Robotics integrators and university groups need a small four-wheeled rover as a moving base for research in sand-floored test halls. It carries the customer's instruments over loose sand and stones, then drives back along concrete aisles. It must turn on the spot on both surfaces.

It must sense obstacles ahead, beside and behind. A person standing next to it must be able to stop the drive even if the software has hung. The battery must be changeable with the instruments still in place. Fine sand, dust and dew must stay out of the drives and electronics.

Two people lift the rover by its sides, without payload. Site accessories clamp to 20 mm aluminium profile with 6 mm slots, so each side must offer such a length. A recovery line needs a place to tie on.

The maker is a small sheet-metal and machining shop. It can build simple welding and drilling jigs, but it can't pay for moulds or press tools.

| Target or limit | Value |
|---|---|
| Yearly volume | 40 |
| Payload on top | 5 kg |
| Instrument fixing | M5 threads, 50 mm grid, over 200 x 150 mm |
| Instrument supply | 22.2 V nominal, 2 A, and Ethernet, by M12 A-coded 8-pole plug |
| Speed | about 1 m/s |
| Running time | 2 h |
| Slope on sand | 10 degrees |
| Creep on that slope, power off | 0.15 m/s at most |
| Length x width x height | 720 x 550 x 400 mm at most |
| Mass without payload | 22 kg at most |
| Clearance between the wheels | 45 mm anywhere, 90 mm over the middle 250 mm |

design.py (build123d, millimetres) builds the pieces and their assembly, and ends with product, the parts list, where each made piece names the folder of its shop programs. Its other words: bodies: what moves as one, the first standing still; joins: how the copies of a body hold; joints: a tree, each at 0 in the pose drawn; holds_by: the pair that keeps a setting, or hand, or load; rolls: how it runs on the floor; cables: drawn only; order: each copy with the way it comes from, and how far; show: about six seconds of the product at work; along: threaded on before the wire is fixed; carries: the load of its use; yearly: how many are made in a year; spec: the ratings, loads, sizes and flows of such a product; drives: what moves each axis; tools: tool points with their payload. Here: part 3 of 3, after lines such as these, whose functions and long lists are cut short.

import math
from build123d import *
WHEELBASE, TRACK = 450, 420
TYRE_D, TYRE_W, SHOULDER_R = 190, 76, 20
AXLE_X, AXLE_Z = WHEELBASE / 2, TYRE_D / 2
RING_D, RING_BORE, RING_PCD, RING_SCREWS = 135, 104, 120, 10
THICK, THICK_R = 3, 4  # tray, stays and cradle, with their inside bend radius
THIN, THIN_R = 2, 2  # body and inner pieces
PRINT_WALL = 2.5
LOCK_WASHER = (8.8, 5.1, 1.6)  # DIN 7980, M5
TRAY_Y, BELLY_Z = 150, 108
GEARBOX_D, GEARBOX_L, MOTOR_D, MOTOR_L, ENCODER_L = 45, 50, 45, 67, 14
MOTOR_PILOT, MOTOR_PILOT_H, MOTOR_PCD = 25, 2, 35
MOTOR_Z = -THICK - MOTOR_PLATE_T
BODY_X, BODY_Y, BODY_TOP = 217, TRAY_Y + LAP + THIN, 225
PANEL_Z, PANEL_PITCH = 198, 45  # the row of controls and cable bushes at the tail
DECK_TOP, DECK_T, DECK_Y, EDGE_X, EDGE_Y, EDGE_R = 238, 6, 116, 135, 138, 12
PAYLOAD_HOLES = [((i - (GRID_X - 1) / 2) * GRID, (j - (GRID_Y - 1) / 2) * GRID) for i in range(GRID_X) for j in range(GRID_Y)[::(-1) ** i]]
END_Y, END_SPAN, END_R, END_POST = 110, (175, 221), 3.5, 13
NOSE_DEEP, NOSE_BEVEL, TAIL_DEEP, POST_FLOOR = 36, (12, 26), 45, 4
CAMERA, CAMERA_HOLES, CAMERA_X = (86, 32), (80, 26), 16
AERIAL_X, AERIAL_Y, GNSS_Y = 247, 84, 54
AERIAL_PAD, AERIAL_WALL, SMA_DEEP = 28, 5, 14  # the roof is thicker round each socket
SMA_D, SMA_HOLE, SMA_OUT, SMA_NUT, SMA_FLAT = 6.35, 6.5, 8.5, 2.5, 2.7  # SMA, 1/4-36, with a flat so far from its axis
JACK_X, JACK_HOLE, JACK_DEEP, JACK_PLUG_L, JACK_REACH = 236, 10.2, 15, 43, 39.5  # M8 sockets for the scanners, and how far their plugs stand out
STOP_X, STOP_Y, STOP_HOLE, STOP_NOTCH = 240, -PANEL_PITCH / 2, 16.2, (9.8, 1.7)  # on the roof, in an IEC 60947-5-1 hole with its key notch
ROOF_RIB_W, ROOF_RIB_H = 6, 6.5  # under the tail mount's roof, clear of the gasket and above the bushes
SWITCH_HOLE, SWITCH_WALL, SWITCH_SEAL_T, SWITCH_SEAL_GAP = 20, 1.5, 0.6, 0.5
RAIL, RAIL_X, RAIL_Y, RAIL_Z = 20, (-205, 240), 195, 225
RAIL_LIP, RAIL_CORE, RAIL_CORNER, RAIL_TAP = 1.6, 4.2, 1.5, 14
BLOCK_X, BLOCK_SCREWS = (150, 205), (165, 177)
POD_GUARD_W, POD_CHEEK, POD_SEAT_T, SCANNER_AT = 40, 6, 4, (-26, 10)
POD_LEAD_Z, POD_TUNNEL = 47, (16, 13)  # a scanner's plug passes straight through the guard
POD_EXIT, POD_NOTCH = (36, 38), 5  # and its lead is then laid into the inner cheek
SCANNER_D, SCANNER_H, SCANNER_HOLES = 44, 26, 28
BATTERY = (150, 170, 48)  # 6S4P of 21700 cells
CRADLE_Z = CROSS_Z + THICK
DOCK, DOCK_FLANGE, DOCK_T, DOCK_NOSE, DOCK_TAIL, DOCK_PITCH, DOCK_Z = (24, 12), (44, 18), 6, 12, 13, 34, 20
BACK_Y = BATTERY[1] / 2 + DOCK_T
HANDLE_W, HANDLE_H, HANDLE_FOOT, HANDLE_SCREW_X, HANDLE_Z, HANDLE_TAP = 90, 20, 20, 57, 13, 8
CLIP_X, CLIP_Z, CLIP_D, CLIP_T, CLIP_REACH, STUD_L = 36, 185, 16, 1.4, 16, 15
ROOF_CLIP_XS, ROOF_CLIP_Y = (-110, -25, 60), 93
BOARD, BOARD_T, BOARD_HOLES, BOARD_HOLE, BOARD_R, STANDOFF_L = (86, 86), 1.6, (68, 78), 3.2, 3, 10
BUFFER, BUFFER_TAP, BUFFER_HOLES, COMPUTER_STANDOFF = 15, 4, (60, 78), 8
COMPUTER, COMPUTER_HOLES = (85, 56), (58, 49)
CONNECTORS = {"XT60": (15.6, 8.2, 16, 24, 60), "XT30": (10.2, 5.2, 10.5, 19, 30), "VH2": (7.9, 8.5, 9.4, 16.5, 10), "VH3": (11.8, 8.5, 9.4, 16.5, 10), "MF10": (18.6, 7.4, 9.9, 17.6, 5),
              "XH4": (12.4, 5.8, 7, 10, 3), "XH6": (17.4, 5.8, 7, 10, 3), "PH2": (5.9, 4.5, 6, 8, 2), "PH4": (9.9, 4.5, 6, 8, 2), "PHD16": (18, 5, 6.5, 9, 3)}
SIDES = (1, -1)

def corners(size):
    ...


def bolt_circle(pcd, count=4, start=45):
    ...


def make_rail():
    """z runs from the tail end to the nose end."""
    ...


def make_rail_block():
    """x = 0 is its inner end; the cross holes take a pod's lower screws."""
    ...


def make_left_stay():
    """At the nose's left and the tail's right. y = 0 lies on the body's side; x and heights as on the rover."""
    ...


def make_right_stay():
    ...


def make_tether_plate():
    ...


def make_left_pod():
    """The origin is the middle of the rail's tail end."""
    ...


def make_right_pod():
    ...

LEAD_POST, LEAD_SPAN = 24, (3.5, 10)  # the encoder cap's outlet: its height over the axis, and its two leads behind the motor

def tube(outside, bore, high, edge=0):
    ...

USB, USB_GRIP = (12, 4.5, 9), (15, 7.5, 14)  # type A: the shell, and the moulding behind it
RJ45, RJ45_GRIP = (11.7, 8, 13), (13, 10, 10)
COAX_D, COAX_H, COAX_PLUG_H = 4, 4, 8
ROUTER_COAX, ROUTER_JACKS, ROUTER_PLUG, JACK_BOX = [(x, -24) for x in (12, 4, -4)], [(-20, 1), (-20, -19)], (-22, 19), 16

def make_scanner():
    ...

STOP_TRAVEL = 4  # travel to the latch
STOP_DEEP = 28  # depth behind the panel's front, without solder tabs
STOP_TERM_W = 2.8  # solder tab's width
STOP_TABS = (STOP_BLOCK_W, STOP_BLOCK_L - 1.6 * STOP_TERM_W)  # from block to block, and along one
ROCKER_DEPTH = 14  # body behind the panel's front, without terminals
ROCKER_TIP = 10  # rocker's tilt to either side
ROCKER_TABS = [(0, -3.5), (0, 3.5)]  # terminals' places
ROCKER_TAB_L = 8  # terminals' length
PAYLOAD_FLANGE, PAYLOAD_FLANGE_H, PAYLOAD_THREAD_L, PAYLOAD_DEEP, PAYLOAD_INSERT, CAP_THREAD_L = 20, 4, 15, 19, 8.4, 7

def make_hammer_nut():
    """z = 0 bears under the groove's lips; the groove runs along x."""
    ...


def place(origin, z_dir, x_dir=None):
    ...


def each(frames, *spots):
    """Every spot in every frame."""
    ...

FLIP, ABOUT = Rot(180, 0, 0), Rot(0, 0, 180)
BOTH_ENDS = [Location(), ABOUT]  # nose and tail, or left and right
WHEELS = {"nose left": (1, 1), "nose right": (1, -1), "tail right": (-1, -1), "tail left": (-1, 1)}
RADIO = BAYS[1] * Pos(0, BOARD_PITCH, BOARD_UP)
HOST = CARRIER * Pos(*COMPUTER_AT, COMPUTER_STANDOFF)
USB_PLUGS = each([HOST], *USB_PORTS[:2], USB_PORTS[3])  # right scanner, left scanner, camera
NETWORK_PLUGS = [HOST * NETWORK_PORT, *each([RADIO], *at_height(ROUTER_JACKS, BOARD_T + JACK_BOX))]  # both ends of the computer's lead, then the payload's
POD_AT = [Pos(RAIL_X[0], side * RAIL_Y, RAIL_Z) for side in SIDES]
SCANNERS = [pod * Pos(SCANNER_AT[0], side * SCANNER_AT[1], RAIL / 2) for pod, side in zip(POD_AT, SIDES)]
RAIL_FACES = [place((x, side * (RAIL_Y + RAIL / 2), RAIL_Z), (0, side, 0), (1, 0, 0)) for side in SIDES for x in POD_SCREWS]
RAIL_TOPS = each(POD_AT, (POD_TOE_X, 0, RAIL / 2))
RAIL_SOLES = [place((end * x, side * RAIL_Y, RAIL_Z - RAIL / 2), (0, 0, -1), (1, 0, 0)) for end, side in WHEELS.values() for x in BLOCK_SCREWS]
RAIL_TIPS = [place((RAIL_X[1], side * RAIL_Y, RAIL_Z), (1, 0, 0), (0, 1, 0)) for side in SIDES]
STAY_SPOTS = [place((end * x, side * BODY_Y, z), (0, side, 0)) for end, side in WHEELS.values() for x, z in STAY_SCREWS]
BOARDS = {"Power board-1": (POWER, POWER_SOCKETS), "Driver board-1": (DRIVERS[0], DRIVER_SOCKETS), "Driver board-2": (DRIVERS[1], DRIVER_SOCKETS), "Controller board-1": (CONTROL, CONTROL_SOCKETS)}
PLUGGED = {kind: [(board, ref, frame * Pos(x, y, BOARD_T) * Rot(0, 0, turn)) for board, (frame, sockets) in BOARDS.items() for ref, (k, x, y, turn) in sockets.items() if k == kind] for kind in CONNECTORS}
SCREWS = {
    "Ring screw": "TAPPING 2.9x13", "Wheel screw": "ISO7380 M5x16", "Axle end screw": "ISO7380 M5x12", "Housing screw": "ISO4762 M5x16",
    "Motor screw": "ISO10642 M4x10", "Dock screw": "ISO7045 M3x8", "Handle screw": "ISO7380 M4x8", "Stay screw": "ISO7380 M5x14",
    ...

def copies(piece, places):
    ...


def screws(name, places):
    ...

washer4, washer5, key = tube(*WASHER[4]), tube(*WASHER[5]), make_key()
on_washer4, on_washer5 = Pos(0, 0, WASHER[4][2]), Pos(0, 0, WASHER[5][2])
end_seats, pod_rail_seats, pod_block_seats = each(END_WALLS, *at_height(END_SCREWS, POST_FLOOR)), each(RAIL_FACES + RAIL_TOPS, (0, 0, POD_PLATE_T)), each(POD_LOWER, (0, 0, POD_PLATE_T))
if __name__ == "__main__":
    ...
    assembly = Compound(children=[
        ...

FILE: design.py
        *copies(make_left_stay(), each(BOTH_ENDS, (0, BODY_Y, 0))),  # Left stay
        *copies(make_right_stay(), each(BOTH_ENDS, (0, -BODY_Y, 0))),  # Right stay
        *screws("Stay screw", each(STAY_SPOTS, (0, 0, THICK))),  # Stay screw
        *copies(make_rail_block(), [place((end * BLOCK_X[0], side * RAIL_Y, RAIL_Z - RAIL), (0, 0, 1), (end, 0, 0)) for end, side in WHEELS.values()]),  # Rail block
        *copies(make_rail(), each(POD_AT, Plane.YZ.location)),  # Rail
        *copies(make_hammer_nut(), each(RAIL_SOLES + RAIL_FACES + RAIL_TOPS, (0, 0, -RAIL_LIP))),  # Hammer nut
        *copies(tube(*LOCK_WASHER), each(RAIL_SOLES, (0, 0, RAIL + THICK))),  # Block washer
        *screws("Block screw", each(RAIL_SOLES, (0, 0, RAIL + THICK + LOCK_WASHER[2]))),  # Block screw
        *copies(make_tether_plate(), RAIL_TIPS),  # Tether plate
        *screws("Tether screw", each(RAIL_TIPS, (0, 0, THICK))),  # Tether screw
        POD_AT[0] * make_left_pod(),  # Left pod-1
        POD_AT[1] * make_right_pod(),  # Right pod-1
        *copies(washer5, pod_rail_seats + pod_block_seats),  # Pod washer
        *screws("Pod rail screw", each(pod_rail_seats, on_washer5)),  # Pod rail screw
        *screws("Pod block screw", each(pod_block_seats, on_washer5)),  # Pod block screw
        *copies(make_scanner(), SCANNERS),  # Scanner
        *screws("Scanner screw", each(SCANNERS, *[Pos(x, y, -POD_SEAT_T) * FLIP for x, y in corners((SCANNER_HOLES, SCANNER_HOLES))])),  # Scanner screw
    ])


# ================================================================ Product
def made(folder, material, finish):
    return {"folder": folder, "material": material, "finish": finish}


def bought(name, material, finish, grams, *threads):
    return {"bought": name, "material": material, "finish": finish, "grams": grams, **({"threads": list(threads)} if threads else {})}


def thread(male, d, pitch, z0, z1, x=0, y=0):
    return {"male": male, "d": d, "pitch": pitch, "from": [x, y, z0], "to": [x, y, z1]}


SHEET, BAR, BLACK = "aluminium 5052-H32", "aluminium 6061-T6", "black plastic"
GEARMOTOR = "planetary gear motor 45 mm, 24 V 65 W, 71:1, 100 rpm, 4 N m, Hall encoder, thermal cut-out in the winding"
STOP = "emergency stop button 16 mm, 30 mm head, twist release, 2 NC"
ROCKER = "sealed round rocker switch IP65, hole 20, on-off, 10 A 28 V DC"
ANTENNA = "hinged rod antenna 2.4 and 5 GHz, SMA"
SMA = "long-thread SMA bulkhead socket with coaxial lead"
CHARGE_SOCKET = "sealed DC charging socket 5.5 x 2.5 for a panel, M12, 30 V 5 A"
JACK = "sealed M8 panel socket, A-coded, 4 poles, front mount, 30 V 3 A"
PAYLOAD_SOCKET = "sealed M12 panel socket, A-coded, 8 poles, front mount, 30 V 2 A"
PIECES = {
    "Floor pan": made("floor_pan", SHEET, "#8d887e aluminium"),
    "Side plate": made("side_plate", SHEET, "#8d887e aluminium"),
    "Cross member": made("cross_member", SHEET, "aluminium"),
    "Stay spacer": made("stay_spacer", "stainless steel 303", "stainless steel"),
    "Foot spacer": made("foot_spacer", "stainless steel 303", "stainless steel"),
    "Body": made("body", SHEET, "black paint"),
    "End wall": made("end_wall", SHEET, "black paint"),
    "Deck": made("deck", BAR, "#6f6b67 anodised aluminium"),
    "Deck edge": made("deck_edge", BAR, "#eef1f6 anodised aluminium"),
    "End cap": made("end_cap", "PA12", "#d5d7dc paint"),
    "Nose window": made("nose_window", "acrylic", BLACK),
    "Deck gasket": made("deck_gasket", "foam", "dark grey foam"),
    "Hatch": made("hatch", "PA12", "#262628 plastic"),
    "Hatch gasket": made("hatch_gasket", "foam", "dark grey foam"),
    "Skirt gasket": made("skirt_gasket", "foam", "dark grey foam"),
    "End gasket": made("end_gasket", "foam", "dark grey foam"),
    "Nose housing": made("nose_housing", "PA12", BLACK),
    "Tail mount": made("tail_mount", "PA12", BLACK),
    "Left stay": made("left_stay", SHEET, "#aaa8a4 aluminium"),
    "Right stay": made("right_stay", SHEET, "#aaa8a4 aluminium"),
    "Rail block": made("rail_block", BAR, "aluminium"),
    "Rail": made("rail", "aluminium 6063-T6", "#161618 anodised aluminium"),
    "Tether plate": made("tether_plate", SHEET, "#aaa8a4 aluminium"),
    "Left pod": made("left_pod", "PA12", BLACK),
    "Right pod": made("right_pod", "PA12", BLACK),
    "Bearing housing": made("bearing_housing", BAR, "aluminium"),
    "Motor plate": made("motor_plate", BAR, "aluminium"),
    "Stub axle": made("stub_axle", "steel C45", "blackened steel"),
    "Inner spacer": made("inner_spacer", "free-cutting steel 11SMnPb30", "steel"),
    "Outer spacer": made("outer_spacer", "free-cutting steel 11SMnPb30", "steel"),
    "Hub": made("hub", BAR, "#161618 anodised aluminium"),
    "Rim": made("rim", "PA6", "#2b2420 plastic"),
    "Bead ring": made("bead_ring", SHEET, "#5e574e anodised aluminium"),
    "Clamp ring": made("clamp_ring", "structural steel S355", "blackened steel"),
    "Axle end washer": made("axle_end_washer", "structural steel S355", "blackened steel"),
    "Battery cradle": made("battery_cradle", SHEET, "aluminium"),
    "Battery handle": made("battery_handle", SHEET, "aluminium"),
    "Battery pad": made("battery_pad", "foam", "dark grey foam"),
    "Computer plate": made("computer_plate", SHEET, "aluminium"),
    "Power board": made("power_board", "FR4", "green"),
    "Driver board": made("driver_board", "FR4", "green"),
    "Controller board": made("controller_board", "FR4", "green"),
    "Tyre": bought("beadlock tyre 190 x 76, bead 126, block tread", "rubber", "#857f75 rubber", 345),
    "Tyre foam": bought("tyre foam insert 178 x 126 x 52", "foam", "light blue foam", 50),
    "Gearbox": bought(GEARMOTOR, "steel", "steel", 390, *[thread(False, 4, 0.7, 0, -6, x, y) for x, y in bolt_circle(MOTOR_PCD)]),
    "Motor": bought(GEARMOTOR, "steel", "zinc steel", 410),
    "Encoder": bought(GEARMOTOR, "PA6", BLACK, 18),
    "Gearbox shaft": bought(GEARMOTOR, "steel C45", "steel", 29),
    "Bearing inner ring": {"bought": "BEARING 6002"},
    "Bearing outer ring": {"bought": "BEARING 6002"},
    "Lip seal": bought("rotary shaft seal 20 x 28 x 6, type A, nbr", "rubber NBR", "black rubber", 4),
    "Seal ring": bought("hardened and ground inner ring IR 15 x 20 x 13, for seals", "bearing steel 100Cr6", "bright steel", 14),
    "Bore circlip": bought("bore circlip DIN 472 32 x 1.2, groove 33.7 x 1.3", "spring steel", "blackened spring steel", 2.3),
    **{name: bought("parallel key DIN6885 A 4 x 4 x 16, steel C45", "steel C45", "bright steel", 1.9) for name in ("Key", "Motor key")},
    **{f"{use} washer": {"bought": f"ISO7089 M{d}", "finish": "stainless steel"} for use, d in (("Housing", 5), ("Pod", 5), ("Clip", 5), ("End", 4), ("Mount", 4))},
    "Side gasket": bought("EPDM sponge cord 3 mm, 445 long", "foam", "dark grey foam", 1.2),
    "Drain valve": bought("snap-in drain and breather valve for a 10 mm hole, 3 mm panel", "PA6", BLACK, 0.8),
    "Block washer": bought("spring lock washer DIN 7980 M5, 8.8 x 1.6, pressed flat", "spring steel", "zinc steel", 0.4),
    "Hammer nut": bought("hammer nut for profile 20, slot 6, M5, steel", "mild steel", "zinc steel", 1, thread(False, 5, 0.8, 1.3, -3.1)),
    "Deck nut": {"bought": "CLINCH M5"},
    "Bay nut": {"bought": "CLINCH M4"},
    "Body nut": {"bought": "CLINCH M4"},
    "Board standoff": {"bought": f"STANDOFF M3x{STANDOFF_L}"},
    "Computer standoff": {"bought": f"STANDOFF M2.5x{COMPUTER_STANDOFF}"},
    "Clip stud": {"bought": f"STUD M5x{STUD_L}"},
    "Clip nut": {"bought": "ISO7040 M5"},
    "Harness clip": bought("nylon P-clip 16 mm, 12 wide, M5, black", "PA6", BLACK, 1.6),
    "Roof clip": bought("self-adhesive nylon cable clip 14 x 14, for two 3 mm leads", "PA6", BLACK, 0.6),
    "Cable bush": bought("nylon snap bush for a 25 mm hole, bore 21, 2 mm panel", "PA6", BLACK, 1),
    "Rubber mount": bought("rubber buffer mount 15 x 15 M4, stud 10 mm and tapped hole", "rubber", "black rubber", 7, thread(True, 4, 0.7, 0, -10), thread(False, 4, 0.7, BUFFER, BUFFER - BUFFER_TAP)),
    "Battery": bought("slide-in lithium-ion battery pack 22.2 V 18 Ah, 40 A, in a hard case with M4 inserts, with protection board and thermistor", "ABS", "#27508f plastic", 1800,
                      *[{**thread(False, 4, 0.7, 0, 0), "from": [s * HANDLE_SCREW_X, -BATTERY[1] / 2, HANDLE_Z], "to": [s * HANDLE_SCREW_X, HANDLE_TAP - BATTERY[1] / 2, HANDLE_Z]} for s in SIDES]),
    "Battery dock": bought("blind-mate battery connector for a panel, 2 floating poles, 60 A", "PA6", BLACK, 16, *[thread(False, 3, 0.5, 0, DOCK_T, s * DOCK_PITCH / 2) for s in SIDES]),
    "Computer": bought("single-board computer 85 x 56, 5 V 6 W, with heat sink", "FR4", "#2f7d4a plastic", 75),
    "Router": bought("Wi-Fi router board with two Ethernet ports and satellite receiver, 9 to 30 V 4 W", "FR4", "#23507f plastic", 55),
    "Camera": bought("stereo depth camera board 86 x 32, USB, 5 V 2 W", "FR4", BLACK, 32),
    "Camera glass": bought("cover glass 20 x 1", "glass", "clear", 0.8),
    "Scanner": bought("2D laser range scanner, USB, 5 V 1 W", "PC", "#1c1d22 plastic", 50, *[thread(False, 3, 0.5, 0, 6, x, y) for x, y in corners((SCANNER_HOLES, SCANNER_HOLES))]),
    "SMA socket": bought(SMA, "brass", "gold", 4, thread(True, SMA_D, 0.706, SMA_OUT, -AERIAL_WALL)),
    "SMA nut": bought("SMA panel nut 1/4-36", "brass", "gold", 0.6, thread(False, SMA_D, 0.706, 0, SMA_NUT)),
    "Antenna base": bought(ANTENNA, "ABS", BLACK, 5, thread(False, SMA_D, 0.706, 0, 7)),
    "Antenna whip": bought(ANTENNA, "ABS", BLACK, 9),
    "Satellite antenna": bought("helical GNSS antenna, SMA", "ABS", "white plastic", 12, thread(False, SMA_D, 0.706, 0, 7)),
    "Stop button": bought(STOP, "PA6", "yellow plastic", 5, thread(True, 16, 1, -9.5, -0.5)),
    "Stop button head": bought(STOP, "PA6", "red plastic", 6),
    "Stop button nut": bought(STOP, "PA6", "grey plastic", 1.5, thread(False, 16, 1, -5.9, -2)),
    "Stop button contacts": bought(STOP, "PA6", "grey plastic", 5),
    "Main switch": bought(ROCKER, "PA6", BLACK, 4.1),
    "Main switch rocker": bought(ROCKER, "PC", BLACK, 1.6),
    "Main switch seal": bought(ROCKER, "silicone", "black rubber", 0.1),
    "Payload socket": bought(PAYLOAD_SOCKET, "brass", "nickel", 18, thread(True, 16, 1.5, -PAYLOAD_THREAD_L, 0), thread(False, 12, 1, PAYLOAD_FLANGE_H - CAP_THREAD_L - 2, PAYLOAD_FLANGE_H)),
    "Payload socket nut": bought(PAYLOAD_SOCKET, "brass", "nickel", 3, thread(False, 16, 1.5, 0, 3)),
    "Payload cap": bought("sealing cap for an M12 socket", "PA6", BLACK, 1.8, thread(True, 12, 1, -CAP_THREAD_L, 0)),
    "Charge socket": bought(CHARGE_SOCKET, "PA6", BLACK, 2.6, thread(True, 12, 1, -14, 0)),
    "Charge socket nut": bought(CHARGE_SOCKET, "brass", "nickel", 2, thread(False, 12, 1, 0, 4)),
    "Scanner socket": bought(JACK, "brass", "nickel", 6.3, thread(True, 10, 0.75, 3 - JACK_DEEP, 0), thread(False, 8, 1, -4, 3)),
    "Scanner socket nut": bought(JACK, "brass", "nickel", 1, thread(False, 10, 0.75, 0, 2.5)),
    "Scanner plug": bought("sealed M8 cable plug, A-coded, 4 poles, straight, 30 V 3 A", "PA6", BLACK, 6, thread(True, 8, 1, 0, 6.5)),
    **{f"{kind} {half}": bought(f"keyed connector {kind}, board {half}, {sizes[4]} A", "PA6", "yellow plastic" if "XT" in kind else "white plastic", round(sizes[0] * sizes[1] * sizes[2] / 600, 1))
       for kind, sizes in CONNECTORS.items() for half in ("socket", "plug")},
    "USB plug": bought("moulded USB plug, type A", "PVC", BLACK, 3),
    "Network plug": bought("RJ45 plug with boot", "PC", "blue plastic", 2),
    "Coax plug": bought("MCX snap-on coaxial plug", "brass", "gold", 1),
    **{name: {"bought": size, "finish": "blackened steel" if name in ("Wheel screw", "Axle end screw", "Deck plug") else "stainless steel"} for name, size in SCREWS.items() if "hatch" not in name},
    "Upper hatch screw": bought("flanged button head screw ISO 7380-2 M4 x 30", "stainless steel 304", "stainless steel", 3.1, thread(True, 4, 0.7, 0, -30)),
    "Lower hatch screw": bought("flanged button head screw ISO 7380-2 M4 x 12", "mild steel", "blackened steel", 1.7, thread(True, 4, 0.7, 0, -12)),
}


def named(piece, *numbers):
    return [f"{piece}-{n}" for n in numbers]


def share(piece, count, k=1):
    """The k-th run of so many copies."""
    return named(piece, *range(count * (k - 1) + 1, count * k + 1))


def connectors(board, half):
    return [f"{kind} {half}-{n}" for kind, spots in PLUGGED.items() for n, spot in enumerate(spots, 1) if spot[0] == board]


def joined(many, one, how):
    return [[copy, one, how] for copy in many]


def put(names, way=None, travel=30, **more):
    return {"put": [names] if isinstance(names, str) else names, **({"from": list(way), "travel": travel} if way else {}), **more}


def group(name, *steps):
    return {"group": name, "steps": list(steps)}


TOP, BELOW, NOSE, TAIL = (0, 0, 1), (0, 0, -1), (1, 0, 0), (-1, 0, 0)
CORNERS = [(k, name, end, side) for k, (name, (end, side)) in enumerate(WHEELS.items(), 1)]
HALVES = list(enumerate(SIDES, 1))  # 1 is the nose or the left side, 2 the tail or the right side
BAY_NUTS = [named("Bay nut", 1, 2, 5, 6, 7, 8), named("Bay nut", 3, 4)]
BAY_STANDOFFS = [share("Board standoff", 8), named("Board standoff", *range(9, 21))]
PANEL_PLUG = "MF10 plug-1"  # it comes with the body
RAIL_NUTS = [named("Hammer nut", 1, 2, 7, 8, 9, 10, 13), named("Hammer nut", 3, 4, 5, 6, 11, 12, 14)]


def on_side(piece, count, side):
    """The copies at both corners of one side."""
    return [copy for k, name, end, s in CORNERS if s == side for copy in share(piece, count, k)]


def wheel_body(k):
    single = ("Stub axle", "Motor key", "Gearbox shaft", "Inner spacer", "Seal ring", "Key", "Hub", "Axle end washer", "Axle end screw", "Tyre", "Tyre foam", "Rim", "Clamp ring")
    several = {"Bearing inner ring": 2, "Bead ring": 2, "Ring screw": 2 * RING_SCREWS, "Wheel screw": 4}
    return [f"{piece}-{k}" for piece in single] + [copy for piece, count in several.items() for copy in share(piece, count, k)]


def drive_joins(k, side):
    return [*joined(share("Bearing inner ring", 2, k), f"Stub axle-{k}", "press"),
            *joined([f"Bearing housing-{k}", f"Motor plate-{k}"], f"Side plate-{SIDES.index(side) + 1}", "glue"),  # flange sealant on both faces of the wall; the screws carry the load
            [f"Lip seal-{k}", f"Bearing housing-{k}", "press"], [f"Bore circlip-{k}", f"Bearing housing-{k}", "snap"]]


def spacers(side):
    return on_side("Stay spacer", 2, side) + on_side("Foot spacer", 1, side)


def tray_steps():
    walls = [group(f"wall {k}", put(f"Side plate-{k}"), put(spacers(s), (0, -s, 0), 12)) for k, s in HALVES]
    bays = [group(f"bay {k}", put(f"Cross member-{k}"), put(BAY_NUTS[k - 1], BELOW), put(BAY_STANDOFFS[k - 1], BELOW)) for k, s in HALVES]
    return [*walls, *bays, put("Floor pan-1"), put("@wall 1", (0, 1, 0)), *[put(f"@bay {k}", (0, -1, 0), 2 * TRAY_Y) for k, s in HALVES], put("@wall 2", (0, -1, 0)),
            put(share("Drain valve", 2), BELOW, 10)]

def drive_steps(k, side):
    out, inward = (0, side, 0), (0, -side, 0)
    bearing = lambda n: put([f"Bearing inner ring-{n}", f"Bearing outer ring-{n}"], out, 80)
    return [
        group(f"spindle {k}", put(f"Stub axle-{k}"), bearing(2 * k - 1), put(f"Inner spacer-{k}", out, 70), put(f"Outer spacer-{k}", out, 70),
              bearing(2 * k), put(f"Seal ring-{k}", out, 50)),
        group(f"bearing unit {k}", put(f"Bearing housing-{k}"), put(f"@spindle {k}", inward, 100), put(f"Bore circlip-{k}", inward, 40), put(f"Lip seal-{k}", out, 40)),
        group(f"gearmotor {k}", put([f"{part}-{k}" for part in ("Gearbox", "Motor", "Encoder", "Gearbox shaft")]), put(f"Motor key-{k}", TOP, 10),
              put(f"Motor plate-{k}", out), put(share("Motor screw", 4, k), out)),
        put(f"@gearmotor {k}", path=[[0, -side * 16, 0], [0, 0, 150]]),
        put(f"@bearing unit {k}", out),
        put(share("Housing washer", 4, k), out, 60), put(share("Housing screw", 4, k), out, 90), put(f"Key-{k}", TOP, 10),
        put(f"Hub-{k}", out, 40), put(f"Axle end washer-{k}", out, 10), put(f"Axle end screw-{k}", out),
    ]


def electronics_steps():
    steps = [group("cradle", put("Battery cradle-1"), put(share("Clip stud", 2), (0, -1, 0)), put(share("Harness clip", 2), (0, 1, 0)), put(share("Clip washer", 2), (0, 1, 0)),
                   put(share("Clip nut", 2), (0, 1, 0)), put("Battery dock-1", (0, -1, 0)), put(share("Dock screw", 2), (0, 1, 0))),
             put("@cradle", TOP, 60), put(share("Cradle screw", 4), TOP)]
    for board in BOARDS:
        steps += [group(board.lower(), put(board), put(connectors(board, "socket"), TOP)), put(f"@{board.lower()}", TOP, 60)]
    return [*steps, put("Router-1", TOP, 60), put(share("Board screw", 20), TOP), put(share("Rubber mount", 4), TOP),
            group("carrier", put("Computer plate-1"), put(share("Computer standoff", 4), BELOW)), put("@carrier", TOP, 50), put(share("Mount washer", 4), TOP), put(share("Mount screw", 4), TOP),
            put("Computer-1", TOP, 50), put(share("Computer screw", 4), TOP), put("Network plug-1", TAIL, 15), put("Network plug-2", TOP),
            *[put([p for p in connectors(board, "plug") if p != PANEL_PLUG], TOP) for board in BOARDS]]


def body_steps():
    nose = group("nose", put("Nose housing-1"), put(share("Camera glass", 2), NOSE, 10), put("Camera-1", TAIL, 50), put(share("Camera screw", 4), TAIL))
    tail = group("tail", put("Tail mount-1"),
                 put(share("SMA socket", 3), path=[[0, 0, -SMA_OUT - PRINT_WALL - ROOF_RIB_H - 1], [45, 0, 0]]), put(share("SMA nut", 3), TOP, 15),
                 put("Payload socket-1", TAIL), put("Payload socket nut-1", NOSE, 50), put("Charge socket-1", TAIL), put("Charge socket nut-1", NOSE, 50),
                 put(["Stop button-1", "Stop button head-1"], TOP), *[put(f"Stop button {part}-1", path=[[0, 0, -8], [40, 0, 0]]) for part in ("nut", "contacts")],
                 put(["Main switch-1", "Main switch rocker-1", "Main switch seal-1"], TAIL),
                 *[step for k, s in HALVES for step in (put(f"Scanner socket-{k}", (0, s, 0)), put(f"Scanner socket nut-{k}", path=[[0, -s * 14, 0], [40, 0, 0]]))])
    walls = [group(f"end {k}", put(f"End wall-{k}"), put(share("Body nut", 4, k + 2), (-s, 0, 0), 10)) for k, s in HALVES]
    shell = group("body", put("Body-1"), put(share("Deck nut", 6), BELOW, 10), *[put(share("Body nut", 4, k), (0, -s, 0), 10) for k, s in HALVES],
                  *[put(f"@end {k}", (s, 0, 0)) for k, s in HALVES],
                  put("Cable bush-1", NOSE, 10), put(named("Cable bush", 2, 3, 4), TAIL, 10), put(share("Roof clip", 3), BELOW, 10),
                  put(share("Deck edge", 2), TOP), put(share("Edge screw", 4), BELOW), put(share("End cap", 2), TOP), put(share("Cap screw", 8), BELOW),
                  put("Nose window-1", TOP), put("Deck gasket-1", TOP),
                  *[step for k, s in HALVES for step in (put(f"Skirt gasket-{k}", BELOW), put(f"End gasket-{k}", (s, 0, 0)))],
                  put("@nose", NOSE), put("@tail", TAIL), *[put(share(part, 4, k), (s, 0, 0), 60) for k, s in HALVES for part in ("End washer", "End screw")])
    # The body comes down with all its leads loose; they are then plugged in through the deck's opening, in plain view
    leads = [put([PANEL_PLUG, "Network plug-3", *share("Coax plug", 3)], TOP, 70), *[put(usb, path=[[-USB[2] - 2, 0, 0], [0, 0, 70]]) for usb in share("USB plug", 3)]]
    return [nose, tail, *walls, shell, put("@body", TOP, 170), *leads]


def rail_steps(k, side):
    out, pod = (0, side, 0), "Left pod-1" if side > 0 else "Right pod-1"
    return [
        put([f"Left stay-{k}", f"Right stay-{3 - k}"], out, 60), put(on_side("Stay screw", 3, side), out, 70), put(f"Side gasket-{k}", BELOW, 8),
        put(on_side("Rail block", 1, side), TOP, 40),
        group(f"rail {k}", put(f"Rail-{k}"), put(RAIL_NUTS[k - 1], NOSE, RAIL_X[1] - RAIL_X[0]), put(f"Tether plate-{k}", NOSE), put(f"Tether screw-{k}", NOSE)),
        put(f"@rail {k}", TOP, 40), put(on_side("Block washer", 2, side), BELOW, 20), put(on_side("Block screw", 2, side), BELOW, 40),
        group(f"pod {k}", put(pod), put(f"Scanner-{k}", TAIL, 60), put(share("Scanner screw", 4, k), BELOW, 40)),
        put(f"@pod {k}", out, 60), put(share("Pod washer", 2, k) + named("Pod washer", 5 + 2 * k, 6 + 2 * k), out), put(share("Pod rail screw", 2, k), out), put(share("Pod block screw", 2, k), out),
        put(f"Pod washer-{4 + k}", TOP), put(f"Pod rail screw-{4 + k}", TOP), put(f"Scanner plug-{k}", out, 12),
    ]


def hatch_steps(k, side):
    out, inward = (0, side, 0), (0, -side, 0)
    pads = [put(share("Battery pad", 2), inward)] if side < 0 else []
    return [group(f"hatch {k}", put(f"Hatch-{k}"), put(f"Hatch gasket-{k}", inward, 10), *pads), put(f"@hatch {k}", out, 110),
            *[put(share(f"{row} hatch screw", 2, k), out, 50) for row in ("Upper", "Lower")]]


def wheel_steps(k, side):
    out, inward = (0, side, 0), (0, -side, 0)
    return [group(f"wheel {k}", put(f"Tyre-{k}"), put(f"Tyre foam-{k}", out, 80), put(f"Rim-{k}", out, 80),
                  put(f"Bead ring-{2 * k - 1}", out), put(share("Ring screw", RING_SCREWS, 2 * k - 1), out),
                  put(f"Bead ring-{2 * k}", inward), put(share("Ring screw", RING_SCREWS, 2 * k), inward)),
            put(f"@wheel {k}", out, 80), put(f"Clamp ring-{k}", out), put(share("Wheel screw", 4, k), out, 40)]


# ---- Harness. The left scanner's lead loops up to its guard
def lead(d, finish, *points):
    """A cable in straight runs between the points, each corner rounded to a little over three diameters."""
    points = [Vector(p) for p in points]
    ways = [(b - a).normalized() for a, b in zip(points, points[1:])]
    through = [(points[0], ways[0])]
    for corner, into, out in zip(points[1:], ways, ways[1:]):
        back = 3.2 * d * math.tan(math.radians(into.get_angle(out)) / 2)
        through += [(corner - into * back, into), (corner + out * back, out)]
    through.append((points[-1], ways[-1]))
    return {"d": d, "finish": finish, "through": [["frame", [round(v, 2) for v in p], [round(v, 4) for v in way]] for p, way in through]}


def rise(foot, z):
    """A lead's end, and the corner straight over it."""
    return [tuple(foot), (foot.X, foot.Y, z)]


def plug(board, ref, z, along=0, aside=0):
    frame, sockets = BOARDS[board]
    kind, x, y, turn = sockets[ref]
    return rise((frame * Pos(x, y, BOARD_T) * Rot(0, 0, turn) * Pos(along, aside, CONNECTORS[kind][3])).position, z)


def on_unit(frame, spot, high, z):
    return rise((frame * Pos(*spot, BOARD_T + high)).position, z)


def behind(frame, *outs):
    """Points on a plug's axis."""
    return [tuple((frame * Pos(0, 0, out)).position) for out in outs]


def lane(r, angle, *xs):
    """Points on a lead's own line through the two clips."""
    y, z = BACK_Y + THICK + CLIP_T + CLIP_D / 2 + r * math.cos(math.radians(angle)), CLIP_Z + CLIP_REACH + r * math.sin(math.radians(angle))
    return [(x, y, z) for x in xs]


SUPPLY, BRAIN, NOSE_DRIVER, TAIL_DRIVER = "Power board-1", "Controller board-1", "Driver board-1", "Driver board-2"
RED, SHEATH, GREY, BLUE = "red plastic", "black rubber", "grey plastic", "blue plastic"
POLES = ((1, RED), (-1, BLACK))
SOCKET_POLES = ((1, BLACK), (-1, RED))  # payload and charge socket: ground on J4.4 and J4.5, plus on J4.9 and J4.10
WALL_X, PANEL_X_TAIL = -BODY_X, -BODY_X - TAIL_DEEP


def motor_leads(end, side):
    driver, (power, signal) = NOSE_DRIVER if end > 0 else TAIL_DRIVER, ("J2", "J4") if end == side else ("J3", "J5")
    leads = []
    for d, finish, ref, back, rises, top in ((5, SHEATH, power, LEAD_SPAN[0], 38, 194), (3, GREY, signal, LEAD_SPAN[1], 13, 182)):
        y = side * (TRAY_Y + MOTOR_Z - GEARBOX_L - MOTOR_L - back)
        leads.append(lead(d, finish, *rise(Vector(end * AXLE_X, y, AXLE_Z + LEAD_POST), 130), (end * 209, side * rises, 158), (end * 209, side * rises, top), *plug(driver, ref, top)[::-1]))
    return leads


def panel_leads(column, terminals, gate, turn, poles=POLES):
    """Both cores from a control's terminals, through a bush at the gate's y and z, to their column of the panel's plug."""
    return [lead(1.8, colour, terminal, *[(x, gate[0] - s, gate[1]) for x in (WALL_X - 4, WALL_X + 9)], (turn[0] + s * 0.7, turn[1] - s, turn[2]),
                 *plug(SUPPLY, "J4", turn[2], 3 * (column - 2), 1.5 * s)[::-1]) for (s, colour), terminal in zip(poles, terminals)]


def tabs(y, deep, pitch):
    """The two terminals of a unit in the tail's face."""
    return [(PANEL_X_TAIL + deep, y, PANEL_Z + s * pitch / 2) for s in SIDES]


def stop_tabs(block):
    return [(-STOP_X + block * STOP_TABS[0] / 2 + STOP_TERM_W / 2, STOP_Y - s * STOP_TABS[1] / 2, END_SPAN[1] - STOP_DEEP - 3.5 + 1.5 * block) for s in SIDES]


def coax(y, gate, socket, top, *turns):
    """From an antenna socket through a bush to the router."""
    z = PANEL_Z + 7
    return lead(2, "#9a6a45 plastic", (-AERIAL_X, y, END_SPAN[1] - SMA_DEEP), (-AERIAL_X, y, PANEL_Z), (WALL_X - 17, gate + math.copysign(10, y), z - 3), (WALL_X - 9, gate, z), (WALL_X + 9, gate, z),
                *turns, *on_unit(RADIO, ROUTER_COAX[socket], COAX_PLUG_H, top)[::-1])


def scanner_leads(side, usb, inside, *outside):
    """From a scanner to its plug, and from the socket through a bush and along the roof to the computer."""
    gate, z, y, roof = side * (PANEL_PITCH + 6), PANEL_Z, ROOF_CLIP_Y + side * 1.6, BODY_TOP - THIN - 3.4
    port = behind(USB_PLUGS[usb], USB_GRIP[2] + 12.5 - 2.5 * side, USB_GRIP[2])
    return [lead(3.5, SHEATH, *outside, (-JACK_X, side * 166, PANEL_Z), (-JACK_X, side * (END_Y + JACK_REACH), PANEL_Z)),
            lead(3, SHEATH, (-JACK_X, side * (END_Y - JACK_DEEP), z), (-JACK_X, side * 90, z), (WALL_X - 14, gate, z), *inside, (-130, y, roof),
                 (port[0][0], y, roof), (port[0][0], port[0][1], port[0][2] + 15), *port)]


SCANNER_X, SCANNER_Y, SCANNER_Z = RAIL_X[0] + SCANNER_AT[0], RAIL_Y + SCANNER_AT[1], RAIL_Z + RAIL / 2 + 4
EXIT_X, EXIT_Z, LOOP_Z = RAIL_X[0] + POD_EXIT[0], RAIL_Z + POD_EXIT[1], RAIL_Z + POD_LEAD_Z
LOOP = [(x, SCANNER_Y, z) for x, z in ((SCANNER_X - SCANNER_D / 2 - 1, SCANNER_Z), (-266, SCANNER_Z), (-274, 251), (-271, 266), (-259, 276), (-244, 277), (-234, LOOP_Z), (EXIT_X - 16, LOOP_Z), (EXIT_X, EXIT_Z))]
HEADER_Y, DOCK_LEAD_Y = COMPUTER[1] / 2 - 3.5, BACK_Y + DOCK_TAIL - 4
CABLES = [
    *[lead(4, colour, (-DOCK[0] / 2, DOCK_LEAD_Y, CRADLE_Z + DOCK_Z - 2.5 * s), (-58, DOCK_LEAD_Y, CRADLE_Z + DOCK_Z - 2.5 * s), (-82, 92 - 2 * s, 176 - 3 * s), (-86, 82 - 4.6 * s, 198.5),
           *plug(SUPPLY, "J1", 198.5, 3.6 * s)[::-1]) for s, colour in POLES],
    *[cable for k, name, end, side in CORNERS for cable in motor_leads(end, side)],
    lead(7, SHEATH, *plug(SUPPLY, "J2", 205.4), *lane(4.4, 90, -80, 128), (128, 30, 205.4), *plug(NOSE_DRIVER, "J1", 205.4)[::-1]),
    lead(7, SHEATH, *plug(SUPPLY, "J3", 203), (-126, 50, 203), *plug(TAIL_DRIVER, "J1", 203)[::-1]),
    lead(3, RED, *plug(SUPPLY, "J5", 186), (-166, 40, 186), (-158, -112, 186), *on_unit(RADIO, ROUTER_PLUG, 12, 186)[::-1]),
    lead(4, RED, *plug(SUPPLY, "J6", 191), (-130, 111, 191), *lane(5.6, -48, -85, 100), (128, 112, 198), *on_unit(HOST, (-8, HEADER_Y), 8.5, 198)[::-1]),
    lead(5, GREY, *plug(SUPPLY, "J7", 190), (-112, 96.5, 190), *lane(5.4, 228, -85, 142), (142, -80, 197), *plug(BRAIN, "J1", 197)[::-1]),
    lead(5, GREY, *plug(BRAIN, "J2", 188), (136, -25, 188), *plug(NOSE_DRIVER, "J6", 188)[::-1]),
    lead(5, GREY, *plug(TAIL_DRIVER, "J6", 206), (-88, 10, 209), (-78, 70, 209), *lane(5.4, 168, -66, 112), (112, 55, 198), (94, 20, 198), (94, -50, 198), *plug(BRAIN, "J3", 191)[::-1]),
    lead(3, GREY, *plug(BRAIN, "J4", 205), *on_unit(HOST, (20, -HEADER_Y), 8.5, 205)[::-1]),
    lead(5, BLUE, *behind(NETWORK_PLUGS[1], RJ45_GRIP[2], 37), (-98, -60, 213.6), (-98, 114, 215), *lane(5.4, 12, -60, 52), (70, 119, 187), *behind(NETWORK_PLUGS[0], 26, RJ45_GRIP[2])),
    lead(4.5, BLUE, (PANEL_X_TAIL + PAYLOAD_DEEP, -1.5, PANEL_Z), (-230, -3, PANEL_Z + 4), (-195, -3, PANEL_Z + 4), *behind(NETWORK_PLUGS[2], 26, RJ45_GRIP[2])),
    lead(3, SHEATH, (BODY_X + CAMERA_X - 6, 0, PANEL_Z), (195, 0, PANEL_Z), (160, 20, 218), (85, 40, 214), *behind(USB_PLUGS[2], USB_GRIP[2] + 14, USB_GRIP[2])),
    *panel_leads(0, tabs(-PANEL_PITCH, ROCKER_DEPTH + ROCKER_TAB_L - SWITCH_SEAL_GAP, 2 * ROCKER_TABS[1][1]), (-PANEL_PITCH + 4, PANEL_Z), (-188, -26, 212)),
    *panel_leads(1, stop_tabs(1), (-4, PANEL_Z - 4), (-186, 12, 209)),
    *panel_leads(2, stop_tabs(-1), (-1, PANEL_Z - 7), (-188, 18, 206)),
    *panel_leads(3, [(PANEL_X_TAIL + PAYLOAD_DEEP, 2.5, PANEL_Z + 1.2 * s) for s in SIDES], (5, PANEL_Z + 2), (-188, 26, 202), SOCKET_POLES),
    *panel_leads(4, tabs(PANEL_PITCH, 18.5, 4), (PANEL_PITCH - 2, PANEL_Z), (-185, 55, 199), SOCKET_POLES),
    coax(-AERIAL_Y, -PANEL_PITCH - 2, 0, 199),
    coax(AERIAL_Y, PANEL_PITCH + 2, 1, 216, (-203, 30, 216)),
    coax(GNSS_Y, PANEL_PITCH - 2, 2, 216, (-198, 30, 216)),
    *scanner_leads(1, 1, [(-200, PANEL_PITCH + 6, PANEL_Z), (-170, 90, 219.6)], *LOOP, (EXIT_X, 170, EXIT_Z)),
    *scanner_leads(-1, 0, [(-200, -PANEL_PITCH - 6, PANEL_Z), (-178, -45, 219.6), (-170, 70, 219.6)], (SCANNER_X, SCANNER_D / 2 + 1 - SCANNER_Y, SCANNER_Z), (SCANNER_X, -165, SCANNER_Z)),
]

product = {
    "name": "Four-wheeled research rover",
    "yearly": 40,
    "pieces": PIECES,
    "bodies": {"frame": ["Floor pan-1"], **{f"{name} wheel": wheel_body(k) for k, name, end, side in CORNERS}, "stop head": ["Stop button head-1"], "rocker": ["Main switch rocker-1"]},
    "joins": [
        # Aluminium TIG fillets, made in a jig; those along the pan are continuous and tight
        *[join for wall in share("Side plate", 2) for join in joined(["Floor pan-1", *share("Cross member", 2)], wall, "weld")],
        *[join for k, s in HALVES for join in joined(spacers(s), f"Side plate-{k}", "press") + joined(BAY_NUTS[k - 1] + BAY_STANDOFFS[k - 1], f"Cross member-{k}", "press")],
        *joined(share("End wall", 2), "Body-1", "weld"),  # TIG from outside, tight all along roof and sides, ground flush before coating
        *joined(share("Drain valve", 2), "Floor pan-1", "snap"),
        *[join for k, name, end, side in CORNERS for join in drive_joins(k, side)],
        *[join for board in BOARDS for join in joined(connectors(board, "socket"), board, "solder")],
        *[[f"{kind} plug-{n}", f"{kind} socket-{n}", "press"] for kind, spots in PLUGGED.items() for n in range(1, len(spots) + 1)],  # held by sprung contacts and catches
        *joined([*share("USB plug", 3), "Network plug-1"], "Computer-1", "press"), *joined([*named("Network plug", 2, 3), *share("Coax plug", 3)], "Router-1", "press"),
        *joined(share("Clip stud", 2), "Battery cradle-1", "press"), *joined(share("Computer standoff", 4), "Computer plate-1", "press"),
        *joined(share("Deck nut", 6) + share("Body nut", 8), "Body-1", "press"), *[join for k, s in HALVES for join in joined(share("Body nut", 4, k + 2), f"End wall-{k}", "press")],
        ["Cable bush-1", "End wall-1", "snap"], *joined(named("Cable bush", 2, 3, 4), "End wall-2", "snap"),
        ["Nose window-1", "End cap-1", "glue"], *joined(share("Camera glass", 2), "Nose housing-1", "glue"),  # elastic sealant
        *joined(share("End cap", 2) + share("Deck edge", 2), "Body-1", "glue"),  # bedded in the same, which shuts their screws' holes in the roof
        *joined(["Deck gasket-1", *share("Roof clip", 3)], "Body-1", "glue"), *joined(share("Battery pad", 2), "Hatch-2", "glue"),  # foam and clips are self-adhesive
        *[[f"{gasket}-{k}", f"{piece}-{k}", "glue"] for gasket, piece in (("Hatch gasket", "Hatch"), ("Skirt gasket", "End wall"), ("End gasket", "End wall")) for k, s in HALVES],
        ["Main switch-1", "Tail mount-1", "snap"],
    ],
    "joints": [
        *[{"name": name, "type": "hinge", "on": "frame", "moves": f"{name} wheel", "at": [end * AXLE_X, side * TRACK / 2, AXLE_Z], "axis": [0, 1, 0]} for k, name, end, side in CORNERS],
        {"name": "stop", "type": "slide", "on": "frame", "moves": "stop head", "at": [-STOP_X, STOP_Y, END_SPAN[1]], "axis": [0, 0, -1], "range": [0, STOP_TRAVEL], "holds_by": ["Stop button-1", "Stop button head-1"]},
        {"name": "power", "type": "hinge", "on": "frame", "moves": "rocker", "at": [PANEL_X_TAIL - SWITCH_SEAL_GAP, -PANEL_PITCH, PANEL_Z], "axis": [0, 1, 0], "range": [0, 2 * ROCKER_TIP], "holds_by": ["Main switch-1", "Main switch rocker-1"]},
    ],
    # 71:1 on the 22.2 V pack: 115 rpm light, 100 rpm at the rated 4 N m and 3.6 A; the driver's own limit of 7 A gives 8 N m
    "drives": [{"joint": name, "by": [f"Gearbox-{k}", f"Gearbox shaft-{k}"], "rated": 4, "peak": 8, "speed": 600} for k, name, end, side in CORNERS],
    "tools": [{"on": "Deck-1", "at": [0, 0, DECK_TOP], "payload_kg": 5}],
    "carries": [{"on": ["Deck-1"], "newtons": 50}],
    "rolls": {"along": [1, 0, 0], "wheels": [[name, f"Tyre-{k}"] for k, name, end, side in CORNERS]},
    # Rails:   pack     22.2 V, 40 A    battery > dock > red and black leads > power board J1
    #          drive    22.2 V, 28 A    30 A fuse > relay > J2, J3 > nose and tail driver J1, 14 A each
    #          logic    22.2 V, 4 A     5 A fuse > main switch (J4) > router (J5), converter, payload outlet, stop button
    #          payload  22.2 V, 2 A     2 A fuse > J4 > the M12 socket, whose other four pins are Ethernet from the router
    #          5 V      4 A             converter > computer (J6), controller (J7) > encoders; each driver makes its own for its current limit
    #          charge   25.2 V, 3 A     socket, centre plus > J4 > 5 A fuse and diode > pack
    # Stop:    contact A feeds the precharge resistors and the drive relay, which a comparator lets close only at 85 % of the pack's voltage;
    #          contact B feeds the drivers' brake relays. Each alone cuts the motors, and both relays wait for the controller to arm them anew
    # Motors:  each on a full bridge of its axle's driver (J2, J3), through a shunt with a 7 A limit and a 10 A fuse, by a black two-core lead; no fans
    # Brakes:  stopped or without power, a relay's break contact shorts each motor through 2.2 ohms: under 0.1 m/s on 10 degrees
    # Encoders: grey four-core leads > driver J4, J5 > 16-way lead > controller J2, J3 > its timers
    # Sensors: depth camera, and both scanners by their M8 plugs > the computer's USB ports; inertial unit on the controller; three coaxial leads > router
    # Data:    controller J4 > the computer's serial header; router > the computer's Ethernet port
    # Heat:    the motors' goes through their plates into the tray, the boards' through the air to tray and body
    # Service: fuses, lamps and the body's plugs lie under the deck; the battery comes out through the right hatch alone
    "cables": CABLES,
    "order": [
        *tray_steps(),
        *[step for k, name, end, side in CORNERS for step in drive_steps(k, side)],
        *electronics_steps(),
        *body_steps(),
        *[step for k, side in HALVES for step in rail_steps(k, side)],
        *[step for k, name, end, side in CORNERS for step in wheel_steps(k, side)],
        group("pack", put("Battery-1"), put("Battery handle-1", (0, -1, 0)), put(share("Handle screw", 2), (0, -1, 0))), put("@pack", (0, -1, 0), 260),
        *[step for k, side in HALVES for step in hatch_steps(k, side)],
        put("Deck-1", TOP), put(share("Deck screw", 6), TOP), put(share("Deck plug", len(PAYLOAD_HOLES)), TOP),
        *[put([f"Antenna base-{k}", f"Antenna whip-{k}"], TOP) for k, s in HALVES], put("Satellite antenna-1", TOP), put("Payload cap-1", TAIL),
    ],
    "show": [
        {"move": {"power": 2 * ROCKER_TIP}, "seconds": 0.4},
        {"move": {"roll": 600}, "seconds": 1.8},
        {"move": {"roll": -400}, "seconds": 2.4},
        {"move": {"roll": 0}, "seconds": 1.2},
        {"move": {"stop": STOP_TRAVEL}, "seconds": 0.4},
    ],
    "spec": {"grams": 18000, "size": [WHEELBASE + TYRE_D, None, 346.5], "volts": 22.2, "run_hours": 2, "mates": [["Deck-1", "M5"]]},
}
